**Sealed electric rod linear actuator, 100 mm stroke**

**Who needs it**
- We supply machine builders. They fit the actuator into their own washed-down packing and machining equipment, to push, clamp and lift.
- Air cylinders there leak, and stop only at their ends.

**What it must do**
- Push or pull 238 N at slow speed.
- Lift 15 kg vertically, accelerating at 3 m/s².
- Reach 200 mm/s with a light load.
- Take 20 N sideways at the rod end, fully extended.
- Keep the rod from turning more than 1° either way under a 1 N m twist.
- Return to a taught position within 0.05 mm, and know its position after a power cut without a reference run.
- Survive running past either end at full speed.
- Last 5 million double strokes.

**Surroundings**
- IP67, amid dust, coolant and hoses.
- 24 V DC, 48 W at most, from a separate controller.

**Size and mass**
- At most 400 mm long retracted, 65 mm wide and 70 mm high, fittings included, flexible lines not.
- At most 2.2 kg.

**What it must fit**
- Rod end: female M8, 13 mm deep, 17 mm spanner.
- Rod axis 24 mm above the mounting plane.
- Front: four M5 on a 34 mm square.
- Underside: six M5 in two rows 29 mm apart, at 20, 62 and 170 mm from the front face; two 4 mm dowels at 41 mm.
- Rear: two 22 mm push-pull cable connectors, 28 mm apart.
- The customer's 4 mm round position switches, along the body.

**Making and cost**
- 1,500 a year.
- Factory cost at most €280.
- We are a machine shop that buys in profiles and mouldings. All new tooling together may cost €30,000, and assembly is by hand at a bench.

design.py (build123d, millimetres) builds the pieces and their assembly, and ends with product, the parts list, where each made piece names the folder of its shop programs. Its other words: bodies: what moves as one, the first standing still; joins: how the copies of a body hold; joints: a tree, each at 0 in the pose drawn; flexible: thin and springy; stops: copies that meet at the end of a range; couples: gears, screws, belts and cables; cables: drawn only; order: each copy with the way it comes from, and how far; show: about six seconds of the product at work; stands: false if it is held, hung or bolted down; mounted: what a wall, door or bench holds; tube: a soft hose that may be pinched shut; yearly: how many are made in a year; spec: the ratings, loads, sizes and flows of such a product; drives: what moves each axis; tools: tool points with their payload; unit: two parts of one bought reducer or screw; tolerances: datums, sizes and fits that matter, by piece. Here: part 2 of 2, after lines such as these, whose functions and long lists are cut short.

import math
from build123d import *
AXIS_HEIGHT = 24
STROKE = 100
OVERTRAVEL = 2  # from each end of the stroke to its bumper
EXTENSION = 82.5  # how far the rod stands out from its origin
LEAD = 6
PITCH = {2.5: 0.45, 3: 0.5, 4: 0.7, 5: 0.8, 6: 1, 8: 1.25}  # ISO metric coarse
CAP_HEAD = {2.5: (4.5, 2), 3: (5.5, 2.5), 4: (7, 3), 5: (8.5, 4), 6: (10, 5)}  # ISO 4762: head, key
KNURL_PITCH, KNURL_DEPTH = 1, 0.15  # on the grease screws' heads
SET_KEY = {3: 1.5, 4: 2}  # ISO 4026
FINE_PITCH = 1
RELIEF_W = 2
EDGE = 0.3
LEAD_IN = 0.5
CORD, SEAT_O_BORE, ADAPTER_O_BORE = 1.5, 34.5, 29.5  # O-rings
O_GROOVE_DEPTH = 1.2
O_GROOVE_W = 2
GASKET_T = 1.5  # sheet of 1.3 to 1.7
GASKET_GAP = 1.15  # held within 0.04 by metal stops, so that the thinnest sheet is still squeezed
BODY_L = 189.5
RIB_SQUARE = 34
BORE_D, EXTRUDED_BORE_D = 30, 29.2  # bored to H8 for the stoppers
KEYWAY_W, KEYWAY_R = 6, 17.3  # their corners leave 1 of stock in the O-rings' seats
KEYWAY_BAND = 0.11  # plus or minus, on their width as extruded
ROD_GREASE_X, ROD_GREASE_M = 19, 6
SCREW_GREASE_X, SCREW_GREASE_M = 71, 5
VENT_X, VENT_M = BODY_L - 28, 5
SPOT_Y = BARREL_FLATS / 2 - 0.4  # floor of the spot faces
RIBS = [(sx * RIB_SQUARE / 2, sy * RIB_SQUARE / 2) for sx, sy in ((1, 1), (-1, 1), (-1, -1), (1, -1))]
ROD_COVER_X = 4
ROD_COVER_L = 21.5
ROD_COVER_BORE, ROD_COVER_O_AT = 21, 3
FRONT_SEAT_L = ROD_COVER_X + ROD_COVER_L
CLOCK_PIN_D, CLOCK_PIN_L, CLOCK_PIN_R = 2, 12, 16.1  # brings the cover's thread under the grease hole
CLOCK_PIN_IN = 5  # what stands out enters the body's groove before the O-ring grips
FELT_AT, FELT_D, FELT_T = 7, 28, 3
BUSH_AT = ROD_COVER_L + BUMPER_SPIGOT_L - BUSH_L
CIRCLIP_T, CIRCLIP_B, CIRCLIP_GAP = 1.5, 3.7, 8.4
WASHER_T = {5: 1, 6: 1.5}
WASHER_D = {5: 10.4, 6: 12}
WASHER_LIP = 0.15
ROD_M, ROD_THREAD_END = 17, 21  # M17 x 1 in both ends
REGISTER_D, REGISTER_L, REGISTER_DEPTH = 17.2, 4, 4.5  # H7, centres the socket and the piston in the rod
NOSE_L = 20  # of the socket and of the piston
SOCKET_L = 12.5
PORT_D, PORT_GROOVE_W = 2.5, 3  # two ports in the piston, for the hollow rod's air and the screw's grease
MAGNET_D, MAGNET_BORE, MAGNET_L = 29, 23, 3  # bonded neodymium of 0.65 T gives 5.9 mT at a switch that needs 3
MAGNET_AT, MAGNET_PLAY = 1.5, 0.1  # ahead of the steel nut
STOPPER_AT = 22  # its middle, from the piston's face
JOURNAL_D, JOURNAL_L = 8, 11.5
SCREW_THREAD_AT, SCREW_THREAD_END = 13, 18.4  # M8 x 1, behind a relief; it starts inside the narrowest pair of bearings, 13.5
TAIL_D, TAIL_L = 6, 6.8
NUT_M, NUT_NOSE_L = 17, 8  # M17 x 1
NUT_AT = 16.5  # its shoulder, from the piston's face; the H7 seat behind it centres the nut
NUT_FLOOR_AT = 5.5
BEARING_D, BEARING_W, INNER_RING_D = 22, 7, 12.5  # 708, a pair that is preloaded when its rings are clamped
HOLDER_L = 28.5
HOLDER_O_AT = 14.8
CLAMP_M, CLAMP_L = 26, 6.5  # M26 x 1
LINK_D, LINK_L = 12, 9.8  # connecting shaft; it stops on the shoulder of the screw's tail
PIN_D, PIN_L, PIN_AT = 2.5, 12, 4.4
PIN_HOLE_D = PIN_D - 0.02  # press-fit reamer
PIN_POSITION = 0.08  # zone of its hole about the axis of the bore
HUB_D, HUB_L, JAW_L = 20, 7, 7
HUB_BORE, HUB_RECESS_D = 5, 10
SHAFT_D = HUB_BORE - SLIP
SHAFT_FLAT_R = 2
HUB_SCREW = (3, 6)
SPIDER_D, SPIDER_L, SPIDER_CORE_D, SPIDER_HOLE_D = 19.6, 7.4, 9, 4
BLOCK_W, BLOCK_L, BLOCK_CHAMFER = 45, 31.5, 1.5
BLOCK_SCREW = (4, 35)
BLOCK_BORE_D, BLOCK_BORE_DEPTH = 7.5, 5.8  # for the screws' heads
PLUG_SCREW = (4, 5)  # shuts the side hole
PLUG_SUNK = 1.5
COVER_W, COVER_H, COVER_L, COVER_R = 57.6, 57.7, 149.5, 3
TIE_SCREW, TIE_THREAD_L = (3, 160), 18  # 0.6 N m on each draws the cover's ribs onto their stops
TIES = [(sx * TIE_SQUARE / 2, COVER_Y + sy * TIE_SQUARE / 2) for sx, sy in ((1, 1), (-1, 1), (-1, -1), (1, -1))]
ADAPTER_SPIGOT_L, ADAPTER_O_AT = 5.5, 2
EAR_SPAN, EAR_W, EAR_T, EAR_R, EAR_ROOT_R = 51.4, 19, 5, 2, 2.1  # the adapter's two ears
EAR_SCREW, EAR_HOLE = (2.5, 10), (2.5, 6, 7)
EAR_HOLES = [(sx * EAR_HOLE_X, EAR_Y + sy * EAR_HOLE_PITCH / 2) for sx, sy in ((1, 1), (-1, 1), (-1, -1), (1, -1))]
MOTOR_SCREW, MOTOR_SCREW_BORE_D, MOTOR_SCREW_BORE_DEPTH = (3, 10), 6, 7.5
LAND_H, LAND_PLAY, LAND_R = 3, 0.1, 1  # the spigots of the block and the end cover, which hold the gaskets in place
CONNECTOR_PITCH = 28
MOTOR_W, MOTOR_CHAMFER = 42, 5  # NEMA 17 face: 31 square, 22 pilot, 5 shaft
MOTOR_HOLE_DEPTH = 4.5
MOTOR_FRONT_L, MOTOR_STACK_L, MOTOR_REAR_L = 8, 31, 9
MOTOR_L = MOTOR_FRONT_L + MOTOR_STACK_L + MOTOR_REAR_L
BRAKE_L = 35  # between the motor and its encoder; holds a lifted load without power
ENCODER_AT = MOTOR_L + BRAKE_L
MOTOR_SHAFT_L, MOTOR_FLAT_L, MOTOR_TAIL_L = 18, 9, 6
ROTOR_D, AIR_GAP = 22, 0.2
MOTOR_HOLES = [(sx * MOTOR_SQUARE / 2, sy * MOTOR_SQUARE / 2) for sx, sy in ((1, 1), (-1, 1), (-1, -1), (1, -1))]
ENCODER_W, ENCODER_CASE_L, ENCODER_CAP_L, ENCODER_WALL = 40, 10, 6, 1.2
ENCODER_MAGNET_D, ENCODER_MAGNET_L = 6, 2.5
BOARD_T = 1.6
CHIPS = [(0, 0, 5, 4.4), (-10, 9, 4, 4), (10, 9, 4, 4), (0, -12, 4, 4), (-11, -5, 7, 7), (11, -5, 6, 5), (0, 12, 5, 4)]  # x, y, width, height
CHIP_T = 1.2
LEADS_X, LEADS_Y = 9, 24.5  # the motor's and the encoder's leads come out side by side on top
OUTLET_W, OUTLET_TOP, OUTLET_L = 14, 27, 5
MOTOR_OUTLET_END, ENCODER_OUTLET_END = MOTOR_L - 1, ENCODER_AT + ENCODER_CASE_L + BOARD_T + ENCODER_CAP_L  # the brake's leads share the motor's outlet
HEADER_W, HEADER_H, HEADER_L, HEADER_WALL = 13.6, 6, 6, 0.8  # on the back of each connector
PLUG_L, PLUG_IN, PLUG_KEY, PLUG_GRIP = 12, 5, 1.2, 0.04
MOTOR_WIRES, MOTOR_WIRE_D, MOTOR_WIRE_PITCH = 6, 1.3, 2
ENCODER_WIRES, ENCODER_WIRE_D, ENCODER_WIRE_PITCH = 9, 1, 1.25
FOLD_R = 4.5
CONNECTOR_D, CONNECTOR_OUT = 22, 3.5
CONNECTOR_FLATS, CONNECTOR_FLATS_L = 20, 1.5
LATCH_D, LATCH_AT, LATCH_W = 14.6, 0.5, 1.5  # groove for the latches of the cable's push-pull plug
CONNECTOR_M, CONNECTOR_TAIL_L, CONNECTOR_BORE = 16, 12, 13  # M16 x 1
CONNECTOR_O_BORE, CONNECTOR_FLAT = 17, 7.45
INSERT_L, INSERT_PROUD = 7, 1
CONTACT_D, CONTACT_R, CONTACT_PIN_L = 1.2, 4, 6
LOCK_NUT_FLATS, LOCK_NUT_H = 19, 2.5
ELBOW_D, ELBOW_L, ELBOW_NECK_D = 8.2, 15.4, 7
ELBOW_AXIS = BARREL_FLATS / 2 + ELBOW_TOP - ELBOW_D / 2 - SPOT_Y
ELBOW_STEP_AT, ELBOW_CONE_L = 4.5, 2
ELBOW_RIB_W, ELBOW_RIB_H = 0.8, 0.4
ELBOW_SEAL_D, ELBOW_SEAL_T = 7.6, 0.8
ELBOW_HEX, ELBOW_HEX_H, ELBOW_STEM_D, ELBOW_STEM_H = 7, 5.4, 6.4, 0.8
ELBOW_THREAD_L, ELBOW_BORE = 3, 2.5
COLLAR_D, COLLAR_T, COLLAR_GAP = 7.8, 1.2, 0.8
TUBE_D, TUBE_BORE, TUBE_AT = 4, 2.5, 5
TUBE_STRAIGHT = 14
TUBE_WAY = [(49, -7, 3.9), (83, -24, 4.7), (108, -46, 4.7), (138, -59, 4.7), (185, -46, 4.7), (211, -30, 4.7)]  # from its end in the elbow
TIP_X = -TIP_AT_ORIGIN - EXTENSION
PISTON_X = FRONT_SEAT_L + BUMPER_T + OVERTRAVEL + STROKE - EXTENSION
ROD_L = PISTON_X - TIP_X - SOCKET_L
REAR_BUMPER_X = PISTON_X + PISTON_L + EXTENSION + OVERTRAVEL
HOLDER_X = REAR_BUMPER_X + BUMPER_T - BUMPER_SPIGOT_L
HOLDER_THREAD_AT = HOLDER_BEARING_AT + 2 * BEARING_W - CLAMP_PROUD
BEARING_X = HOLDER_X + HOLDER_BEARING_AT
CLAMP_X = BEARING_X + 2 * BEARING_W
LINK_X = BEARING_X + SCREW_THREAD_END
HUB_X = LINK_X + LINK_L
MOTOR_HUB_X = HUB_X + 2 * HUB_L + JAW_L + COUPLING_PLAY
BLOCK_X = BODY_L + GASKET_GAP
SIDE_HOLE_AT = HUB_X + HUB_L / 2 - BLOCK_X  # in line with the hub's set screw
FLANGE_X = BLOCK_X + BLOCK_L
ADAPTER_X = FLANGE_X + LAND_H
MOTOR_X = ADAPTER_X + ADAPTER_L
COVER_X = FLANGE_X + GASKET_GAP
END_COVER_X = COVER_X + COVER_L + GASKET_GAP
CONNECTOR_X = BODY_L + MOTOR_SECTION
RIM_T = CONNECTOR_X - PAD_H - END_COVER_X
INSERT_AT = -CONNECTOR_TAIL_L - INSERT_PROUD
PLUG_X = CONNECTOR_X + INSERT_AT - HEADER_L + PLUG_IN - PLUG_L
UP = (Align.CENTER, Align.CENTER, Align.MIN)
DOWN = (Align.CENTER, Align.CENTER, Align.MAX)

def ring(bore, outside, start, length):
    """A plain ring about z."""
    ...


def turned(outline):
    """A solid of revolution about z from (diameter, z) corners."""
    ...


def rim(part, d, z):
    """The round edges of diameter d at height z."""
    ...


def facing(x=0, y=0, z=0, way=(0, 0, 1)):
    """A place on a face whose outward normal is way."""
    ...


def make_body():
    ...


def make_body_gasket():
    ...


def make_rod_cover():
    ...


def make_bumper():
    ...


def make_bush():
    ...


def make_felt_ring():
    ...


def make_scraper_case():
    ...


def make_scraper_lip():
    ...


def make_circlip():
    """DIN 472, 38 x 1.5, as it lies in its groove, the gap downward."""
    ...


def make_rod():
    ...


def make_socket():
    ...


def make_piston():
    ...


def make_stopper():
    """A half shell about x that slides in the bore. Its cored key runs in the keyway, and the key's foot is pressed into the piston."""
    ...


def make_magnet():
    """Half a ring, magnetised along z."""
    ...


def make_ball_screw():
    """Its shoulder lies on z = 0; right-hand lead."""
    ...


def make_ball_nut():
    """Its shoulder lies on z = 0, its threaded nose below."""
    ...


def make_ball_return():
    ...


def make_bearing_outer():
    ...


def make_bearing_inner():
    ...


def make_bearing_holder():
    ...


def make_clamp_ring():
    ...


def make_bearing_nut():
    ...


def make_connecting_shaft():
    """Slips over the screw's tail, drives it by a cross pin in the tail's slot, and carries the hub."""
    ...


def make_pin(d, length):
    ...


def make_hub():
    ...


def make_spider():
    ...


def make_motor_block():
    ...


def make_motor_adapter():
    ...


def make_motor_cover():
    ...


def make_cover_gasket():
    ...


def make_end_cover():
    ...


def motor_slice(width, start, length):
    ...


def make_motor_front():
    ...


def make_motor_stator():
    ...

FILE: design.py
def make_motor_rear():
    with BuildPart() as cap:
        add(motor_slice(MOTOR_W, MOTOR_L - MOTOR_REAR_L, MOTOR_REAR_L))
        Hole(HUB_BORE / 2 + 0.03, 2 * MOTOR_L)
    return cap.part


def make_motor_brake():
    """Its springs grip the shaft whenever its coil has no current."""
    with BuildPart() as brake:
        add(motor_slice(MOTOR_W, MOTOR_L, BRAKE_L))
        Hole(HUB_BORE / 2 + 0.03, 2 * ENCODER_AT)
    return brake.part


def make_motor_rotor():
    with BuildPart() as rotor:
        with Locations((0, 0, -MOTOR_SHAFT_L)):
            Cylinder(SHAFT_D / 2, MOTOR_SHAFT_L + ENCODER_AT + MOTOR_TAIL_L, align=UP)
        chamfer(rim(rotor, SHAFT_D, -MOTOR_SHAFT_L), EDGE)
        with Locations((0, 0, MOTOR_FRONT_L + AIR_GAP)):
            Cylinder(ROTOR_D / 2, MOTOR_STACK_L - 2 * AIR_GAP, align=UP)
        with Locations((-SHAFT_FLAT_R - HUB_BORE / 2, 0, -MOTOR_SHAFT_L)):
            Box(HUB_BORE, HUB_BORE, MOTOR_FLAT_L, align=UP, mode=Mode.SUBTRACT)
    return rotor.part


def make_encoder_magnet():
    with BuildPart() as magnet:
        with Locations((0, 0, ENCODER_AT + MOTOR_TAIL_L)):
            Cylinder(ENCODER_MAGNET_D / 2, ENCODER_MAGNET_L, align=UP)
    return magnet.part


def make_encoder_case():
    """Holds the gears that count the turns."""
    with BuildPart() as case:
        add(motor_slice(ENCODER_W, ENCODER_AT, ENCODER_CASE_L))
        Hole(ENCODER_MAGNET_D / 2 + 1, 2 * ENCODER_AT)
    return case.part


def make_encoder_board():
    return motor_slice(ENCODER_W, ENCODER_AT + ENCODER_CASE_L, BOARD_T)


def make_encoder_chips():
    """Angle sensor, three turn sensors, processor, line driver and regulator."""
    with BuildPart() as chips:
        for x, y, width, height in CHIPS:
            with Locations((x, y, ENCODER_AT + ENCODER_CASE_L + BOARD_T)):
                Box(width, height, CHIP_T, align=UP)
    return chips.part


def make_encoder_cap():
    start = ENCODER_AT + ENCODER_CASE_L + BOARD_T
    with BuildPart() as cap:
        add(motor_slice(ENCODER_W, start, ENCODER_CAP_L))
        add(motor_slice(ENCODER_W - 2 * ENCODER_WALL, start, ENCODER_CAP_L - ENCODER_WALL), mode=Mode.SUBTRACT)
    return cap.part


def lead_outlet(side, width, end):
    """Grips a row of leads on top of a case of that width, and turns them towards the end cover."""
    with BuildPart() as outlet:
        with Locations((side * LEADS_X, width / 2, end)):
            Box(OUTLET_W, OUTLET_TOP - width / 2, OUTLET_L, align=(Align.CENTER, Align.MIN, Align.MAX))
    return outlet.part


def make_motor_outlet():
    return lead_outlet(-1, MOTOR_W, MOTOR_OUTLET_END)


def make_encoder_outlet():
    return lead_outlet(1, ENCODER_W, ENCODER_OUTLET_END)


def wire_plug(side):
    with BuildPart() as plug:
        Box(HEADER_W - 2 * HEADER_WALL + PLUG_GRIP, HEADER_H - 2 * HEADER_WALL + PLUG_GRIP, PLUG_L, align=UP)
        chamfer(plug.faces().sort_by(Axis.Z)[-1].edges(), EDGE)
        with Locations((side * HEADER_W / 4, 0)):
            Box(PLUG_KEY, HEADER_H / 2, PLUG_L, align=(Align.CENTER, Align.MIN, Align.MIN))
    return plug.part


def make_motor_plug():
    return wire_plug(-1)


def make_encoder_plug():
    return wire_plug(1)


# ================================================================ connectors; their seat lies on z = 0
def contact_places(count):
    turns = [math.radians(360 * (k + 0.25) / count) for k in range(count)]
    return [(CONTACT_R * math.cos(t), CONTACT_R * math.sin(t)) for t in turns]


def header(side):
    """A keyed socket on a connector's back, wired to its contacts; the lock nut passes over it."""
    with BuildPart() as socket:
        with Locations((0, 0, INSERT_AT - HEADER_L)):
            Box(HEADER_W, HEADER_H, HEADER_L, align=UP)
            Box(HEADER_W - 2 * HEADER_WALL, HEADER_H - 2 * HEADER_WALL, PLUG_IN, align=UP, mode=Mode.SUBTRACT)
            with Locations((side * HEADER_W / 4, HEADER_H / 2)):
                Box(PLUG_KEY + 0.1, HEADER_H, PLUG_IN, align=UP, mode=Mode.SUBTRACT)
    return socket.part


def make_motor_socket():
    return header(-1)


def make_encoder_socket():
    return header(1)


def make_connector_shell():
    with BuildPart() as shell:
        add(turned([(CONNECTOR_BORE, -CONNECTOR_TAIL_L), (CONNECTOR_M, -CONNECTOR_TAIL_L), (CONNECTOR_M, 0), (CONNECTOR_D, 0), (CONNECTOR_D, CONNECTOR_OUT), (CONNECTOR_BORE, CONNECTOR_OUT)]))
        chamfer(rim(shell, CONNECTOR_D, CONNECTOR_OUT) + rim(shell, CONNECTOR_BORE, CONNECTOR_OUT) + rim(shell, CONNECTOR_M, -CONNECTOR_TAIL_L), LEAD_IN)
        add(ring(CONNECTOR_O_BORE, CONNECTOR_O_BORE + 2 * O_GROOVE_W, 0, O_GROOVE_DEPTH), mode=Mode.SUBTRACT)
        # the cable's plug latches in the groove, and its O-ring seals in the plain bore below the keyway
        add(ring(CONNECTOR_BORE - 1, LATCH_D, LATCH_AT, LATCH_W), mode=Mode.SUBTRACT)
        with Locations(*[(0, side * (CONNECTOR_FLATS + CONNECTOR_D) / 2, CONNECTOR_OUT) for side in (-1, 1)]):
            Box(CONNECTOR_D, CONNECTOR_D, CONNECTOR_FLATS_L, align=DOWN, mode=Mode.SUBTRACT)
        with Locations((0, CONNECTOR_BORE / 2, CONNECTOR_OUT)):
            Box(2, 1.2, CONTACT_PIN_L, align=DOWN, mode=Mode.SUBTRACT)
        with Locations((0, -CONNECTOR_FLAT, 0)):
            Box(CONNECTOR_M, CONNECTOR_M, CONNECTOR_TAIL_L, align=(Align.CENTER, Align.MAX, Align.MAX), mode=Mode.SUBTRACT)
    return shell.part


def make_connector_insert(count):
    with BuildPart() as insert:
        with Locations((0, 0, INSERT_AT)):
            Cylinder(CONNECTOR_BORE / 2, INSERT_L, align=UP)
        with Locations(*[(x, y, -CONNECTOR_TAIL_L) for x, y in contact_places(count)]):
            Cylinder(CONTACT_D / 2, INSERT_L, align=UP, mode=Mode.SUBTRACT)
    return insert.part


def make_connector_contacts(count):
    with BuildPart() as contacts:
        with Locations(*[(x, y, -CONNECTOR_TAIL_L) for x, y in contact_places(count)]):
            Cylinder(CONTACT_D / 2, INSERT_L - INSERT_PROUD + CONTACT_PIN_L, align=UP)
    return contacts.part


def make_lock_nut():
    with BuildPart() as nut:
        with BuildSketch():
            RegularPolygon(LOCK_NUT_FLATS / 2, 6, major_radius=False)
            Circle(CONNECTOR_M / 2, mode=Mode.SUBTRACT)
        extrude(amount=LOCK_NUT_H)
    return nut.part


# ================================================================ vent; the elbow's seat lies on z = 0, its tube along x
def make_elbow_stud():
    with BuildPart() as stud:
        with BuildSketch(Plane.XY.offset(ELBOW_SEAL_T)):
            RegularPolygon(ELBOW_HEX / 2, 6, major_radius=False)
        extrude(amount=ELBOW_HEX_H)
        top = ELBOW_SEAL_T + ELBOW_HEX_H
        add(turned([(0, 0), (2 * ELBOW_HEX, 0), (ELBOW_HEX + 2, top - 0.6), (ELBOW_HEX - 0.2, top), (0, top)]), mode=Mode.INTERSECT)
        with Locations((0, 0, top)):
            Cylinder(ELBOW_STEM_D / 2, ELBOW_STEM_H, align=UP)
        with Locations((0, 0, -ELBOW_THREAD_L)):
            Cylinder(VENT_M / 2, ELBOW_THREAD_L + ELBOW_SEAL_T, align=UP)
        Hole(ELBOW_BORE / 2)
    return stud.part


def make_elbow_seal():
    return ring(VENT_M, ELBOW_SEAL_D, -WASHER_LIP, ELBOW_SEAL_T + WASHER_LIP)


def make_elbow_body():
    foot, outlet = ELBOW_SEAL_T + ELBOW_HEX_H + ELBOW_STEM_H, facing(z=ELBOW_AXIS, way=(1, 0, 0))
    crown = ELBOW_NECK_D / 2 + ELBOW_RIB_H
    with BuildPart() as elbow:
        add(turned([(0, foot), (ELBOW_NECK_D, foot), (ELBOW_NECK_D, ELBOW_AXIS), (0, ELBOW_AXIS)]))
        with Locations((0, 0, ELBOW_AXIS)):
            Sphere(ELBOW_NECK_D / 2 + 0.05, rotation=(0, 0, 135))
        with BuildSketch(Plane.XZ) as rib:  # over the back of the bend
            with Locations((ELBOW_STEP_AT, foot)):
                Rectangle(ELBOW_STEP_AT + crown, ELBOW_AXIS + crown - foot, align=(Align.MAX, Align.MIN))
            fillet(rib.vertices().group_by(Axis.X)[0].sort_by(Axis.Y)[-1], crown)
            with Locations((0, ELBOW_AXIS)):
                Rectangle(ELBOW_L, ELBOW_AXIS, align=(Align.MIN, Align.MAX), mode=Mode.SUBTRACT)
        extrude(amount=ELBOW_RIB_W / 2, both=True)
        with Locations(outlet):
            add(turned([(0, 0), (ELBOW_NECK_D - 0.1, 0), (ELBOW_NECK_D - 0.1, ELBOW_STEP_AT), (ELBOW_NECK_D + 0.3, ELBOW_STEP_AT), (ELBOW_D, ELBOW_STEP_AT + ELBOW_CONE_L),
                        (ELBOW_D, ELBOW_L - EDGE), (ELBOW_D - 2 * EDGE, ELBOW_L), (0, ELBOW_L)]))
            add(turned([(0, -1), (ELBOW_BORE - 0.1, -1), (ELBOW_BORE - 0.1, TUBE_AT), (TUBE_D, TUBE_AT), (TUBE_D, ELBOW_L), (0, ELBOW_L)]), mode=Mode.SUBTRACT)
        Cylinder(ELBOW_BORE / 2, ELBOW_AXIS + 1.5, align=UP, mode=Mode.SUBTRACT)
    return elbow.part


def make_elbow_collar():
    with BuildPart() as collar:
        with Locations(facing(ELBOW_L, 0, ELBOW_AXIS, (1, 0, 0))):
            add(turned([(TUBE_D, 0), (TUBE_D + 1.6, 0), (TUBE_D + 1.6, COLLAR_GAP), (COLLAR_D, COLLAR_GAP), (COLLAR_D, COLLAR_GAP + COLLAR_T), (TUBE_D, COLLAR_GAP + COLLAR_T)]))
    return collar.part


def make_vent_tube():
    """It runs on to somewhere dry; its first quarter metre is drawn"""
    with BuildPart() as tube:
        with BuildLine():
            Line((0, 0, 0), (TUBE_STRAIGHT, 0, 0))
            Spline((TUBE_STRAIGHT, 0, 0), *TUBE_WAY, tangents=[(1, 0, 0), Vector(TUBE_WAY[-1]) - Vector(TUBE_WAY[-2])])
        with BuildSketch(Plane.YZ):
            Circle(TUBE_D / 2)
            Circle(TUBE_BORE / 2, mode=Mode.SUBTRACT)
        sweep()
    return tube.part


# ================================================================ standard parts
def make_cap_screw(m, length):
    head, key = CAP_HEAD[m]
    with BuildPart() as screw:
        Cylinder(head / 2, m, align=UP)
        Cylinder(m / 2, length, align=DOWN)
        chamfer(rim(screw, head, m) + rim(screw, m, -length), m / 10)
        with BuildSketch(Plane.XY.offset(m)):
            RegularPolygon(key / 2, 6, major_radius=False)
        extrude(amount=-0.55 * m, mode=Mode.SUBTRACT)
    return screw.part


def make_grease_screw(m, length):
    """A cap screw whose head has a rounded crown and a straight knurl."""
    head, key = CAP_HEAD[m]
    with BuildPart() as screw:
        Cylinder(head / 2, m, align=UP)
        Cylinder(m / 2, length, align=DOWN)
        fillet(rim(screw, head, m), m / 6)
        chamfer(rim(screw, head, 0), EDGE)
        chamfer(rim(screw, m, -length), m / 10)
        with BuildSketch(Plane.XY.offset(m)):
            RegularPolygon(key / 2, 6, major_radius=False)
        extrude(amount=-0.55 * m, mode=Mode.SUBTRACT)
        with BuildSketch(Plane.XY.offset(m / 6)):
            with PolarLocations(head / 2, round(math.pi * head / KNURL_PITCH), start_angle=3):
                RegularPolygon(KNURL_DEPTH, 4)
        extrude(amount=0.6 * m, mode=Mode.SUBTRACT)
    return screw.part


def make_set_screw(m, length):
    with BuildPart() as screw:
        Cylinder(m / 2, length, align=DOWN)
        chamfer(rim(screw, m, -length), 0.12 * m)
        with BuildSketch():
            RegularPolygon(SET_KEY[m] / 2, 6, major_radius=False)
        extrude(amount=-m / 2, mode=Mode.SUBTRACT)
    return screw.part


def make_o_ring(bore):
    with BuildPart() as o_ring:
        Torus((bore + CORD) / 2, CORD / 2)
    return o_ring.part


def make_washer_ring(m):
    with BuildPart() as washer:
        add(ring(m + 2.2, WASHER_D[m], 0, WASHER_T[m]))
        chamfer(rim(washer, WASHER_D[m], WASHER_T[m]), EDGE)
    return washer.part


def make_washer_lip(m):
    return ring(m, m + 2.2, -WASHER_LIP, WASHER_T[m] + 2 * WASHER_LIP)


# ================================================================ placing
def on_axis(x, y=0, up=0):
    """A piece whose z runs towards the motor, at x along the actuator."""
    return Location(Plane((x, y, AXIS_HEIGHT + up), x_dir=(0, 1, 0), z_dir=(1, 0, 0)))


def on_top(x, lift=0):
    return Location((x, 0, AXIS_HEIGHT + SPOT_Y + lift))


FLIP = Rot(180, 0, 0)
NEAR_SIDE = Rot(0, -90, 0)
GASKET_SUNK = (GASKET_T - GASKET_GAP) / 2

if __name__ == "__main__":
    cover_gasket, hub, stopper, seat_o_ring = make_cover_gasket(), make_hub(), make_stopper(), make_o_ring(SEAT_O_BORE)
    bearing_outer, bearing_inner, hub_screw = make_bearing_outer(), make_bearing_inner(), make_set_screw(*HUB_SCREW)
    block_screw, ear_screw, motor_screw, tie_screw = (make_cap_screw(*size) for size in (BLOCK_SCREW, EAR_SCREW, MOTOR_SCREW, TIE_SCREW))
    lock_nut, connector_o_ring, bumper, magnet = make_lock_nut(), make_o_ring(CONNECTOR_O_BORE), make_bumper(), make_magnet()
    motor_side, encoder_side = on_axis(CONNECTOR_X, -CONNECTOR_PITCH / 2), on_axis(CONNECTOR_X, CONNECTOR_PITCH / 2)
    assembly = Compound(children=[
        on_axis(0) * make_body(),  # Body-1
        on_axis(ROD_COVER_X) * make_rod_cover(),  # Rod cover-1
        on_axis(ROD_COVER_X + BUSH_AT) * make_bush(),  # Bush-1
        on_axis(FRONT_SEAT_L - CLOCK_PIN_IN, up=-CLOCK_PIN_R) * make_pin(CLOCK_PIN_D, CLOCK_PIN_L),  # Clocking pin-1
        *[on_axis(x) * bumper for x in (FRONT_SEAT_L, REAR_BUMPER_X)],  # Bumper
        on_axis(ROD_COVER_X + FELT_AT) * make_felt_ring(),  # Felt ring-1
        on_axis(ROD_COVER_X) * make_scraper_case(),  # Scraper case-1
        on_axis(ROD_COVER_X) * make_scraper_lip(),  # Scraper lip-1
        on_axis(ROD_COVER_X - CIRCLIP_T) * make_circlip(),  # Circlip-1
        on_axis(ROD_COVER_X + ROD_COVER_O_AT + O_GROOVE_W / 2) * seat_o_ring,  # Seat O-ring-1
        on_axis(TIP_X) * make_socket(),  # Socket-1
        on_axis(TIP_X + SOCKET_L) * make_rod(),  # Rod-1
        on_axis(PISTON_X) * make_piston(),  # Piston-1
        *[Location(Plane((PISTON_X + STOPPER_AT, 0, AXIS_HEIGHT), x_dir=(1, 0, 0), z_dir=(0, side, 0))) * stopper for side in (-1, 1)],  # Rotation stopper
        *[on_axis(PISTON_X + MAGNET_AT) * Rot(0, 0, turn) * magnet for turn in (0, 180)],  # Piston magnet
        on_axis(PISTON_X + NUT_AT) * make_ball_nut(),  # Ball nut-1
        on_axis(PISTON_X + NUT_AT) * make_ball_return(),  # Ball return-1
        on_axis(BEARING_X) * make_ball_screw(),  # Ball screw-1
        on_axis(HOLDER_X) * make_bearing_holder(),  # Bearing holder-1
        on_axis(HOLDER_X + HOLDER_O_AT + O_GROOVE_W / 2) * seat_o_ring,  # Seat O-ring-2
        *[on_axis(BEARING_X + k * BEARING_W) * bearing_outer for k in range(2)],  # Bearing outer ring
        *[on_axis(BEARING_X + k * BEARING_W) * bearing_inner for k in range(2)],  # Bearing inner ring
        on_axis(CLAMP_X) * make_bearing_nut(),  # Bearing nut-1
        on_axis(CLAMP_X) * make_clamp_ring(),  # Clamp ring-1
        on_axis(LINK_X) * make_connecting_shaft(),  # Connecting shaft-1
        Location((LINK_X + PIN_AT, 0, AXIS_HEIGHT - PIN_L / 2)) * make_pin(PIN_D, PIN_L),  # Parallel pin-1
        on_axis(HUB_X) * hub,  # Hub-1
        on_axis(MOTOR_HUB_X) * FLIP * hub,  # Hub-2
        *[on_axis(x, -SHAFT_FLAT_R - HUB_SCREW[1]) * NEAR_SIDE * hub_screw for x in (HUB_X + HUB_L / 2, MOTOR_HUB_X - HUB_L / 2)],  # Hub set screw
        on_axis((HUB_X + MOTOR_HUB_X - SPIDER_L) / 2) * make_spider(),  # Spider-1
        on_axis(BODY_L - GASKET_SUNK) * make_body_gasket(),  # Body gasket-1
        on_axis(BLOCK_X) * make_motor_block(),  # Motor block-1
        *[on_axis(FLANGE_X - BLOCK_BORE_DEPTH, y, up) * block_screw for y, up in RIBS],  # Block screw
        on_axis(BLOCK_X + SIDE_HOLE_AT, PLUG_SUNK - BLOCK_W / 2) * NEAR_SIDE * make_set_screw(*PLUG_SCREW),  # Side hole plug-1
        on_axis(ADAPTER_X) * make_motor_adapter(),  # Motor adapter-1
        on_axis(ADAPTER_X - ADAPTER_SPIGOT_L + ADAPTER_O_AT + O_GROOVE_W / 2) * make_o_ring(ADAPTER_O_BORE),  # Adapter O-ring-1
        *[on_axis(ADAPTER_X + EAR_T, y, up) * ear_screw for y, up in EAR_HOLES],  # Adapter screw
        *[on_axis(ADAPTER_X + MOTOR_SCREW_BORE_DEPTH, y, up) * FLIP * motor_screw for y, up in MOTOR_HOLES],  # Motor screw
        on_axis(MOTOR_X) * make_motor_front(),  # Motor front cap-1
        on_axis(MOTOR_X) * make_motor_stator(),  # Motor stator-1
        on_axis(MOTOR_X) * make_motor_rear(),  # Motor rear cap-1
        on_axis(MOTOR_X) * make_motor_brake(),  # Motor brake-1
        on_axis(MOTOR_X) * make_motor_rotor(),  # Motor rotor-1
        on_axis(MOTOR_X) * make_motor_outlet(),  # Motor lead outlet-1
        on_axis(MOTOR_X) * make_encoder_magnet(),  # Encoder magnet-1
        on_axis(MOTOR_X) * make_encoder_case(),  # Encoder gear case-1
        on_axis(MOTOR_X) * make_encoder_board(),  # Encoder board-1
        on_axis(MOTOR_X) * make_encoder_chips(),  # Encoder chips-1
        on_axis(MOTOR_X) * make_encoder_cap(),  # Encoder cap-1
        on_axis(MOTOR_X) * make_encoder_outlet(),  # Encoder lead outlet-1
        on_axis(PLUG_X, -CONNECTOR_PITCH / 2) * make_motor_plug(),  # Motor plug-1
        on_axis(PLUG_X, CONNECTOR_PITCH / 2) * make_encoder_plug(),  # Encoder plug-1
        *[on_axis(x - GASKET_SUNK) * cover_gasket for x in (FLANGE_X, COVER_X + COVER_L)],  # Cover gasket
        on_axis(COVER_X) * make_motor_cover(),  # Motor cover-1
        on_axis(END_COVER_X) * make_end_cover(),  # End cover-1
        *[on_axis(END_COVER_X + RIM_T, y, up) * tie_screw for y, up in TIES],  # Tie screw
        motor_side * make_connector_shell(),  # Motor connector shell-1
        motor_side * make_connector_insert(MOTOR_WIRES),  # Motor connector insert-1
        motor_side * make_connector_contacts(MOTOR_WIRES),  # Motor connector contacts-1
        motor_side * make_motor_socket(),  # Motor socket-1
        encoder_side * make_connector_shell(),  # Encoder connector shell-1
        encoder_side * make_connector_insert(ENCODER_WIRES),  # Encoder connector insert-1
        encoder_side * make_connector_contacts(ENCODER_WIRES),  # Encoder connector contacts-1
        encoder_side * make_encoder_socket(),  # Encoder socket-1
        *[seat * Pos(0, 0, O_GROOVE_DEPTH / 2) * connector_o_ring for seat in (motor_side, encoder_side)],  # Connector O-ring
        *[on_axis(END_COVER_X - LAND_H, side * CONNECTOR_PITCH / 2) * FLIP * lock_nut for side in (-1, 1)],  # Connector nut
        on_top(ROD_GREASE_X) * make_washer_ring(ROD_GREASE_M),  # Seal washer M6-1
        on_top(ROD_GREASE_X) * make_washer_lip(ROD_GREASE_M),  # Seal washer M6 lip-1
        on_top(ROD_GREASE_X, WASHER_T[ROD_GREASE_M]) * make_grease_screw(ROD_GREASE_M, 10),  # Rod grease screw-1
        on_top(SCREW_GREASE_X) * make_washer_ring(SCREW_GREASE_M),  # Seal washer M5-1
        on_top(SCREW_GREASE_X) * make_washer_lip(SCREW_GREASE_M),  # Seal washer M5 lip-1
        on_top(SCREW_GREASE_X, WASHER_T[SCREW_GREASE_M]) * make_grease_screw(SCREW_GREASE_M, 6),  # Rear grease screw-1
        on_top(VENT_X) * make_elbow_stud(),  # Vent elbow stud-1
        on_top(VENT_X) * make_elbow_seal(),  # Vent elbow seal-1
        on_top(VENT_X) * make_elbow_body(),  # Vent elbow body-1
        on_top(VENT_X) * make_elbow_collar(),  # Vent elbow collar-1
        on_top(VENT_X + TUBE_AT, ELBOW_AXIS) * make_vent_tube(),  # Vent tube-1
    ])


# ================================================================ the product
def thread(male, d, pitch, start, end):
    return {"male": male, "d": d, "pitch": pitch, "from": list(start), "to": list(end)}


def fine(male, d, z0, z1):
    """A thread of 1 mm pitch about z."""
    return thread(male, d, FINE_PITCH, (0, 0, z0), (0, 0, z1))


def made(folder, material, finish, *threads):
    return {"folder": folder, "material": material, "finish": finish, **({"threads": list(threads)} if threads else {})}


def unit(name, material, finish, grams, *threads):
    return {"bought": name, "material": material, "finish": finish, "grams": grams, **({"threads": list(threads)} if threads else {})}


def cap_screw(m, length):
    return {"bought": f"ISO4762 M{m}x{length}", "finish": "stainless steel"}


def copies(name, count):
    return [f"{name}-{k + 1}" for k in range(count)]


def put(names, way, travel):
    return {"put": [names] if isinstance(names, str) else names, "from": way, "travel": travel}


def harness(side, outlet, count, d, pitch, colours):
    """Leads from the motor to a plug on the end cover. Their two folds let the end cover stand 60 behind the
    motor cover, so that the plugs are pushed in and drawn in the open."""
    top, out, back, down = AXIS_HEIGHT + LEADS_Y, [1, 0, 0], [-1, 0, 0], [0, 0, -1]
    fold_x, loop_x, low = END_COVER_X - LAND_H - FOLD_R - 2, PLUG_X - 3, top - 2 * FOLD_R
    drop = low - AXIS_HEIGHT
    wires = []
    for k in range(count):
        across = (k - (count - 1) / 2) * pitch
        y0, y1 = side * LEADS_X + across, side * CONNECTOR_PITCH / 2 + across
        way = [([MOTOR_X + outlet, y0, top], out), ([fold_x, y0, top], out), ([fold_x + FOLD_R, y0, top - FOLD_R], down), ([fold_x, y0, low], back), ([loop_x, y0, low], back),
               ([loop_x - drop / 2, (y0 + y1) / 2, low - drop / 2], [0, (y1 - y0) / drop, -1]), ([loop_x, y1, AXIS_HEIGHT], out), ([PLUG_X, y1, AXIS_HEIGHT], out)]
        wires.append({"d": d, "finish": f"{colours[k]} plastic", "through": [["frame", at, heading] for at, heading in way]})
    return wires


FRONT, REAR, ABOVE, BELOW, NEAR, FAR = [-1, 0, 0], [1, 0, 0], [0, 0, 1], [0, 0, -1], [0, -1, 0], [0, 1, 0]
ALLOY, EXTRUDED, ANODISED = "aluminium 6061-T6", "aluminium 6063-T6", "anodised aluminium"
BALL_SCREW = "rolled ball screw 10 x 6 with cylindrical nut, C7, ends machined, 2.9 kN"
BEARING = "angular contact ball bearing 708, 8 x 22 x 7, ground for a preloaded pair"
MOTOR = "stepper motor 42 x 48, two phases, four leads, 24 V 2 A, 0.55 N m, with spring-applied brake of 0.3 N m, 24 V 5 W, and battery-less absolute encoder of 4096 counts"
SCRAPER = "rod scraper 20 x 27 x 5, nitrile lip in a stainless case"
ELBOW = "miniature push-in elbow M5 for 4 mm tube"
MOTOR_CONNECTOR = "sealed push-pull panel connector 22 mm with a header behind, 6 contacts, 30 V 5 A, IP67"

ENCODER_CONNECTOR = "sealed push-pull panel connector 22 mm with a header behind, 9 contacts, 30 V 2 A, IP67"
MOTOR_PARTS = [f"{name}-1" for name in ("Motor front cap", "Motor stator", "Motor rear cap", "Motor brake", "Motor rotor", "Motor lead outlet", "Encoder magnet", "Encoder gear case", "Encoder board", "Encoder chips", "Encoder cap", "Encoder lead outlet")]

product = {
    "name": "Sealed electric rod actuator, size 25, 100 mm stroke",
    "yearly": 1500,
    "pieces": {
        "Body": made("body", EXTRUDED, ANODISED),
        "Rod cover": made("rod_cover", ALLOY, "black anodised"),
        "Bush": made("bush", "phosphor bronze", "bronze"),
        "Felt ring": made("felt_ring", "felt", "white felt"),
        "Bumper": made("bumper", "TPU", "#c98f2e rubber"),
        "Rod": made("rod", "stainless steel 304", "chrome", fine(False, ROD_M, REGISTER_DEPTH, ROD_THREAD_END), fine(False, ROD_M, ROD_L - ROD_THREAD_END, ROD_L - REGISTER_DEPTH)),
        "Socket": made("socket", "stainless steel 303", "#948e86 steel", fine(True, ROD_M, SOCKET_L + REGISTER_L + RELIEF_W, SOCKET_L + NOSE_L)),
        "Piston": made("piston", ALLOY, "aluminium", fine(True, ROD_M, -NOSE_L, -REGISTER_L - RELIEF_W), fine(False, NUT_M, NUT_FLOOR_AT + PORT_GROOVE_W, NUT_AT)),
        "Rotation stopper": made("rotation_stopper", "acetal (POM)", "white plastic"),
        "Bearing holder": made("bearing_holder", ALLOY, "aluminium", fine(False, CLAMP_M, HOLDER_THREAD_AT + RELIEF_W, HOLDER_L)),
        "Clamp ring": made("clamp_ring", ALLOY, ANODISED, fine(True, CLAMP_M, 0, CLAMP_L)),
        "Connecting shaft": made("connecting_shaft", "free-cutting steel 11SMnPb30", "nickel"),
        "Hub": made("hub", ALLOY, "aluminium"),
        "Spider": made("spider", "rubber NBR", "black rubber"),
        "Body gasket": made("body_gasket", "rubber CR", "black rubber"),
        "Motor block": made("motor_block", ALLOY, ANODISED),
        "Motor adapter": made("motor_adapter", ALLOY, "aluminium"),
        "Cover gasket": made("cover_gasket", "rubber CR", "black rubber"),
        "Motor cover": made("motor_cover", EXTRUDED, ANODISED),
        "End cover": made("end_cover", ALLOY, ANODISED),
        "Ball screw": unit(BALL_SCREW, "bearing steel", "bright steel", 88, fine(True, JOURNAL_D, SCREW_THREAD_AT, SCREW_THREAD_END)),
        "Ball nut": unit(BALL_SCREW, "bearing steel", "grey steel", 55, fine(True, NUT_M, -NUT_NOSE_L, -RELIEF_W)),
        "Ball return": unit(BALL_SCREW, "acetal (POM)", "#d9532b plastic", 0.4),
        "Bearing outer ring": unit(BEARING, "bearing steel", "bright steel", 8),
        "Bearing inner ring": unit(BEARING, "bearing steel", "bright steel", 4),
        "Bearing nut": {"bought": f"ISO4035 M{JOURNAL_D}x{FINE_PITCH}"},
        "Parallel pin": {"bought": f"ISO2338 {PIN_D}x{PIN_L}", "finish": "stainless steel"},
        "Clocking pin": {"bought": f"ISO2338 {CLOCK_PIN_D}x{CLOCK_PIN_L}", "finish": "stainless steel"},
        "Piston magnet": unit(f"half-ring magnet {MAGNET_D} x {MAGNET_BORE} x {MAGNET_L}, bonded neodymium, 0.65 T, magnetised along", "bonded neodymium", "dark grey plastic", 2.1),
        "Scraper case": unit(SCRAPER, "stainless steel 304", "blackened steel", 2.5),
        "Scraper lip": unit(SCRAPER, "rubber NBR", "black rubber", 0.9),
        "Circlip": {**unit("bore circlip DIN 472 38 x 1.5, groove 40 x 1.6, stainless", "stainless spring steel 301", "stainless steel", 3.9), "flexible": True},
        "Seat O-ring": {"bought": f"ORING {SEAT_O_BORE}x{CORD}", "material": "rubber NBR"},
        "Adapter O-ring": {"bought": f"ORING {ADAPTER_O_BORE}x{CORD}", "material": "rubber NBR"},
        "Connector O-ring": {"bought": f"ORING {CONNECTOR_O_BORE}x{CORD}", "material": "rubber NBR"},
        "Motor front cap": unit(MOTOR, "die-cast aluminium", "aluminium", 30, *[thread(False, 3, PITCH[3], (x, y, 0), (x, y, MOTOR_HOLE_DEPTH)) for x, y in MOTOR_HOLES]),
        "Motor stator": unit(MOTOR, "laminated steel", "black paint", 215),
        "Motor rear cap": unit(MOTOR, "die-cast aluminium", "aluminium", 30),
        "Motor brake": unit(MOTOR, "die-cast aluminium", "black paint", 180),
        "Motor rotor": unit(MOTOR, "steel", "ground steel", 85),
        "Motor lead outlet": unit(MOTOR, "PA6", "white plastic", 0.5),
        "Encoder magnet": unit(MOTOR, "neodymium", "nickel", 0.5),
        "Encoder gear case": unit(MOTOR, "PBT-GF30", "black plastic", 12),
        "Encoder board": unit(MOTOR, "FR4", "#1d6b3a plastic", 5),
        "Encoder chips": unit(MOTOR, "epoxy", "black plastic", 0.6),
        "Encoder cap": unit(MOTOR, "PBT-GF30", "black plastic", 4),
        "Encoder lead outlet": unit(MOTOR, "PA6", "white plastic", 0.5),
        "Motor plug": unit("keyed crimp plug, 6 ways, pitch 2, 3 A", "PA6", "white plastic", 0.8),
        "Encoder plug": unit("keyed crimp plug, 9 ways, pitch 1.25, 1 A", "PA6", "white plastic", 0.8),
        "Motor connector shell": unit(MOTOR_CONNECTOR, "zinc", "chrome", 10, fine(True, CONNECTOR_M, -CONNECTOR_TAIL_L, 0)),
        "Motor connector insert": unit(MOTOR_CONNECTOR, "PBT-GF30", "black plastic", 1.3),
        "Motor connector contacts": unit(MOTOR_CONNECTOR, "brass", "gold", 0.8),
        "Motor socket": unit(MOTOR_CONNECTOR, "PA6", "white plastic", 0.4),
        "Encoder connector shell": unit(ENCODER_CONNECTOR, "zinc", "chrome", 10, fine(True, CONNECTOR_M, -CONNECTOR_TAIL_L, 0)),
        "Encoder connector insert": unit(ENCODER_CONNECTOR, "PBT-GF30", "black plastic", 1.3),
        "Encoder connector contacts": unit(ENCODER_CONNECTOR, "brass", "gold", 1.1),
        "Encoder socket": unit(ENCODER_CONNECTOR, "PA6", "white plastic", 0.4),
        "Connector nut": unit("hex lock nut M16x1, 19 across flats, 2.5 high", "brass", "nickel", 2.6, fine(False, CONNECTOR_M, 0, LOCK_NUT_H)),
        "Seal washer M6": unit("seal washer M6, stainless ring with nitrile lip", "stainless steel 304", "black rubber", 0.7),
        "Seal washer M6 lip": unit("seal washer M6, stainless ring with nitrile lip", "rubber NBR", "black rubber", 0.05),
        "Seal washer M5": unit("seal washer M5, stainless ring with nitrile lip", "stainless steel 304", "black rubber", 0.35),
        "Seal washer M5 lip": unit("seal washer M5, stainless ring with nitrile lip", "rubber NBR", "black rubber", 0.05),
        "Vent elbow stud": unit(ELBOW, "brass", "nickel", 2.2, thread(True, VENT_M, PITCH[VENT_M], (0, 0, 0), (0, 0, -ELBOW_THREAD_L))),
        "Vent elbow seal": unit(ELBOW, "rubber NBR", "black rubber", 0.03),
        "Vent elbow body": unit(ELBOW, "PBT-GF30", "#dcdedd plastic", 1),
        "Vent elbow collar": unit(ELBOW, "acetal (POM)", "#d2d4d3 plastic", 0.1),
        "Vent tube": {**unit("polyurethane tube 4 x 2.5", "TPU", "#d9d6d0 plastic", 2.2), "tube": TUBE_D},
        "Rod grease screw": cap_screw(ROD_GREASE_M, 10),
        "Rear grease screw": cap_screw(SCREW_GREASE_M, 6),
        "Block screw": cap_screw(*BLOCK_SCREW),
        "Adapter screw": cap_screw(*EAR_SCREW),
        "Motor screw": cap_screw(*MOTOR_SCREW),
        "Tie screw": unit("long-series socket cap screw M3 x 160, stainless A2", "stainless steel 304", "stainless steel", 9.3, thread(True, 3, PITCH[3], (0, 0, TIE_THREAD_L - TIE_SCREW[1]), (0, 0, -TIE_SCREW[1]))),
        "Hub set screw": {"bought": "ISO4026 M{}x{}".format(*HUB_SCREW)},
        "Side hole plug": {"bought": "ISO4026 M{}x{}".format(*PLUG_SCREW), "material": "stainless steel 304", "finish": "blackened steel"},
    },
    "bodies": {
        "frame": ["Body-1"],
        "rod": ["Socket-1", "Rod-1", "Piston-1", *copies("Rotation stopper", 2), *copies("Piston magnet", 2), "Ball nut-1", "Ball return-1"],
        "screw": ["Ball screw-1", *copies("Bearing inner ring", 2), "Bearing nut-1", "Connecting shaft-1", "Parallel pin-1", *copies("Hub", 2), *copies("Hub set screw", 2), "Spider-1", "Motor rotor-1", "Encoder magnet-1"],
    },
    # Every screw, set screw and nut but the two grease screws takes medium thread lock.
    "joins": [
        ["Bush-1", "Rod cover-1", "press"],
        ["Scraper case-1", "Rod cover-1", "press"],
        ["Circlip-1", "Body-1", "snap"],
        ["Clocking pin-1", "Rod cover-1", "press"],
        ["Bumper-1", "Rod cover-1", "glue"],
        ["Bumper-2", "Bearing holder-1", "glue"],
        *[[magnet, "Piston-1", "glue"] for magnet in copies("Piston magnet", 2)],
        *[[stopper, "Piston-1", "press"] for stopper in copies("Rotation stopper", 2)],
        ["Parallel pin-1", "Connecting shaft-1", "press"],
        ["Connecting shaft-1", "Ball screw-1", "glue"],  # retaining compound keeps it on its shoulder and fills the slot's play; the pin takes the torque
        # anaerobic compound locks these threads, and seals the first two against water
        ["Socket-1", "Rod-1", "glue"],
        ["Side hole plug-1", "Motor block-1", "glue"],
        ["Rod-1", "Piston-1", "glue"],
        ["Ball nut-1", "Piston-1", "glue"],
        ["Clamp ring-1", "Bearing holder-1", "glue"],
        ["Bearing nut-1", "Ball screw-1", "glue"],
        ["Scraper lip-1", "Scraper case-1", "glue"],  # vulcanised on by the scraper's maker
        ["Motor connector insert-1", "Motor connector shell-1", "press"],  # sealed in by the connector's maker
        ["Encoder connector insert-1", "Encoder connector shell-1", "press"],  # sealed in by the connector's maker
        *[[f"{name} connector contacts-1", f"{name} connector insert-1", "press"] for name in ("Motor", "Encoder")],  # by the connector's maker
        ["Motor plug-1", "Motor socket-1", "press"],  # held by the plug's own latch
        ["Encoder plug-1", "Encoder socket-1", "press"],  # held by the plug's own latch
        ["Vent tube-1", "Vent elbow body-1", "press"],  # held by the elbow's collet and sealed by its ring
    ],
    "joints": [
        {"name": "stroke", "type": "slide", "on": "frame", "moves": "rod", "at": [ROD_COVER_X + ROD_COVER_L, 0, AXIS_HEIGHT], "axis": FRONT, "range": [-EXTENSION - OVERTRAVEL, STROKE - EXTENSION + OVERTRAVEL]},
        {"name": "screw", "type": "hinge", "on": "frame", "moves": "screw", "at": [BEARING_X + BEARING_W, 0, AXIS_HEIGHT], "axis": REAR},
    ],
    "stops": [
        {"joint": "stroke", "at": -EXTENSION - OVERTRAVEL, "between": ["Piston-1", "Bumper-2"]},
        {"joint": "stroke", "at": STROKE - EXTENSION + OVERTRAVEL, "between": ["Piston-1", "Bumper-1"]},
    ],
    "couples": [{"follows": "screw", "drive": "stroke", "ratio": 360 / LEAD, "between": ["Ball screw-1", "Ball nut-1"], "unit": True}],
    # With 30 N of drag in seals and guides, pushing 238 N asks 270 N of the screw, and lifting 15 kg at 3 m/s2 asks 250 N
    # with the rotor's inertia. The peak of 290 N takes 0.31 of the motor's 0.55 N m at 90% efficiency. It pushes at up to
    # 35 mm/s, lifts that load at up to 75, and reaches 200 (2000 rpm) only with a light one
    "drives": [{"joint": "stroke", "by": ["Motor stator-1", "Motor rotor-1"], "rated": 238, "peak": 290, "speed": 200, "brake": True}],
    "tools": [{"on": "Socket-1", "at": [TIP_X, 0, AXIS_HEIGHT], "payload_kg": 15}],
    # Supply: the controller stands apart, takes fused 24 V DC (2 A at the peak, brake included), and its stop input cuts the motor and brake rails.
    # Motor rail: 24 V, 2 A a phase, from the controller's stepper driver through the near connector (5 A a contact),
    #   four wires of 0.33 mm2 and the motor plug: A, A-bar, B, B-bar.
    # Brake rail: 24 V, 0.2 A, from the controller through the same connector and plug, by two more such wires.
    #   The controller switches it on only once the motor carries the load.
    # Encoder rail: 5 V, 0.1 A, from the controller through the far connector, nine wires of 0.14 mm2 and the encoder
    #   plug: supply, ground, serial pair, A pair, B pair and shield, to the controller's encoder input.
    # There is no fan; auto switches in the body's grooves are the user's, on cables of their own.
    "cables": [
        *harness(-1, MOTOR_OUTLET_END, MOTOR_WIRES, MOTOR_WIRE_D, MOTOR_WIRE_PITCH, ("brown", "red", "green", "orange", "yellow", "blue")),
        *harness(1, ENCODER_OUTLET_END, ENCODER_WIRES, ENCODER_WIRE_D, ENCODER_WIRE_PITCH, ("red", "black", "blue", "white", "orange", "brown", "yellow", "green", "grey")),
    ],
    "order": [
        {"put": ["Body-1"]},
        {"group": "bearings", "steps": [
            {"put": ["Bearing holder-1"]},
            put(["Bearing outer ring-1", "Bearing inner ring-1"], REAR, 30),
            put(["Bearing outer ring-2", "Bearing inner ring-2"], REAR, 25),
            put("Seat O-ring-2", REAR, 20),
            put("Bumper-2", FRONT, 10),
        ]},
        {"group": "link", "steps": [
            {"put": ["Connecting shaft-1"]},
            put("Parallel pin-1", ABOVE, 15),
        ]},
        {"group": "drive", "steps": [
            {"put": ["Ball screw-1", "Ball nut-1", "Ball return-1"]},
            put("@bearings", REAR, 40),
            put("Bearing nut-1", REAR, 20),
            put("Clamp ring-1", REAR, 20),
            put("@link", REAR, 15),
            put("Piston-1", FRONT, 65),
            put("Rod-1", FRONT, 45),
            # spanners on the socket's and the ball nut's flats draw all three M17 threads to 20 N m, before the stoppers are on
            put("Socket-1", FRONT, 25),
            put("Piston magnet-1", ABOVE, 20),
            put("Piston magnet-2", BELOW, 20),
            put("Rotation stopper-1", NEAR, 15),
            put("Rotation stopper-2", FAR, 15),
        ]},
        put("@drive", REAR, 295),
        {"group": "nose", "steps": [
            {"put": ["Rod cover-1"]},
            put("Bush-1", REAR, 20),
            put("Clocking pin-1", REAR, 10),
            put("Bumper-1", REAR, 15),
            put("Felt ring-1", FRONT, 20),
            put(["Scraper case-1", "Scraper lip-1"], FRONT, 15),
            put("Seat O-ring-1", FRONT, 15),
        ]},
        # over the socket's bevel; with the circlip and the grease screw out, the piston pushes it out again for service
        put("@nose", FRONT, 135),
        put("Circlip-1", FRONT, 110),
        put("Hub-1", REAR, 15),
        put("Hub set screw-1", NEAR, 20),
        put("Body gasket-1", REAR, 40),
        put("Motor block-1", REAR, 40),
        put(copies("Block screw", 4), REAR, 50),
        put("Side hole plug-1", NEAR, 15),
        put("Spider-1", REAR, 20),
        put("Cover gasket-1", REAR, 10),
        {"group": "motor", "steps": [
            {"put": MOTOR_PARTS},
            put("Hub-2", FRONT, 15),
            put("Hub set screw-2", NEAR, 20),
            put("Motor adapter-1", FRONT, 35),
            put(copies("Motor screw", 4), FRONT, 30),
            put("Adapter O-ring-1", FRONT, 15),
        ]},
        put("@motor", REAR, 20),
        put(copies("Adapter screw", 4), REAR, 130),
        put("Motor cover-1", REAR, 130),
        {"group": "end", "steps": [
            {"put": ["End cover-1"]},
            put("Cover gasket-2", FRONT, 10),
            put(copies("Connector O-ring", 2), REAR, 10),
            put(["Motor connector shell-1", "Motor connector insert-1", "Motor connector contacts-1", "Motor socket-1"], REAR, 25),
            put(["Encoder connector shell-1", "Encoder connector insert-1", "Encoder connector contacts-1", "Encoder socket-1"], REAR, 25),
            put(copies("Connector nut", 2), FRONT, 15),
            put(["Motor plug-1", "Encoder plug-1"], FRONT, 10),  # their leads hang out of the motor cover
        ]},
        put("@end", REAR, 60),
        put(copies("Tie screw", 4), REAR, 170),
        put(["Seal washer M6-1", "Seal washer M6 lip-1"], ABOVE, 10),
        put("Rod grease screw-1", ABOVE, 20),
        put(["Seal washer M5-1", "Seal washer M5 lip-1"], ABOVE, 10),
        put("Rear grease screw-1", ABOVE, 15),
        put(["Vent elbow stud-1", "Vent elbow seal-1", "Vent elbow body-1", "Vent elbow collar-1"], ABOVE, 15),
        put("Vent tube-1", REAR, 14),
    ],
    "show": [
        {"move": {"stroke": -EXTENSION}, "seconds": 1.3},
        {"move": {"stroke": STROKE - EXTENSION - 25}, "seconds": 1},
        {"move": {"stroke": STROKE - EXTENSION}, "seconds": 1.3},
        {"move": {"stroke": -EXTENSION}, "seconds": 1.3},
        {"move": {"stroke": 0}, "seconds": 1.1},
    ],
    "tolerances": {
        # the keyways stay as extruded, and are gauged so that the stoppers' keys neither bind nor let the rod turn too far
        "Body": {"features": [{"at": [way * (BORE_D / 2 + KEYWAY_R) / 2, side * KEYWAY_W / 2, BODY_L / 2], "place": KEYWAY_BAND / 2} for way in (-1, 1) for side in (-1, 1)]},
        # the pin's hole is jigged and gauged from the bore, so that the pin finds the slot while the bore slips over the tail
        "Connecting shaft": {"datums": [[(TAIL_D + LINK_D) / 4, 0, 0], [TAIL_D / 2, 0, PIN_AT / 2]],
                             "features": [{"at": [0, side * (TAIL_D + LINK_D) / 4, PIN_AT], "d": PIN_HOLE_D, "position": PIN_POSITION} for side in (-1, 1)]},
    },
    "stands": False,
    "mounted": ["Body-1"],
    "spec": {
        "grams": 2050,
        "volts": 24,
        "watts": 48,
        "ip": 67,
        "mates": [["Socket-1", "M8"], ["Body-1", f"holes {RIB_SQUARE}"]],
        "loads": [{"on": "Socket-1", "newtons": newtons, "way": way, "at": [TIP_X, 0, AXIS_HEIGHT]} for newtons, way in ((238, REAR), (238, FRONT), (20, NEAR), (20, BELOW))],
        # the hollow rod and the bore breathe through the vent
        "flows": [{"of": "air", "bar": 0, "in": [0, 0, AXIS_HEIGHT], "out": [VENT_X + TUBE_AT + TUBE_STRAIGHT, 0, AXIS_HEIGHT + SPOT_Y + ELBOW_AXIS], "bore": 2}],
    },
}
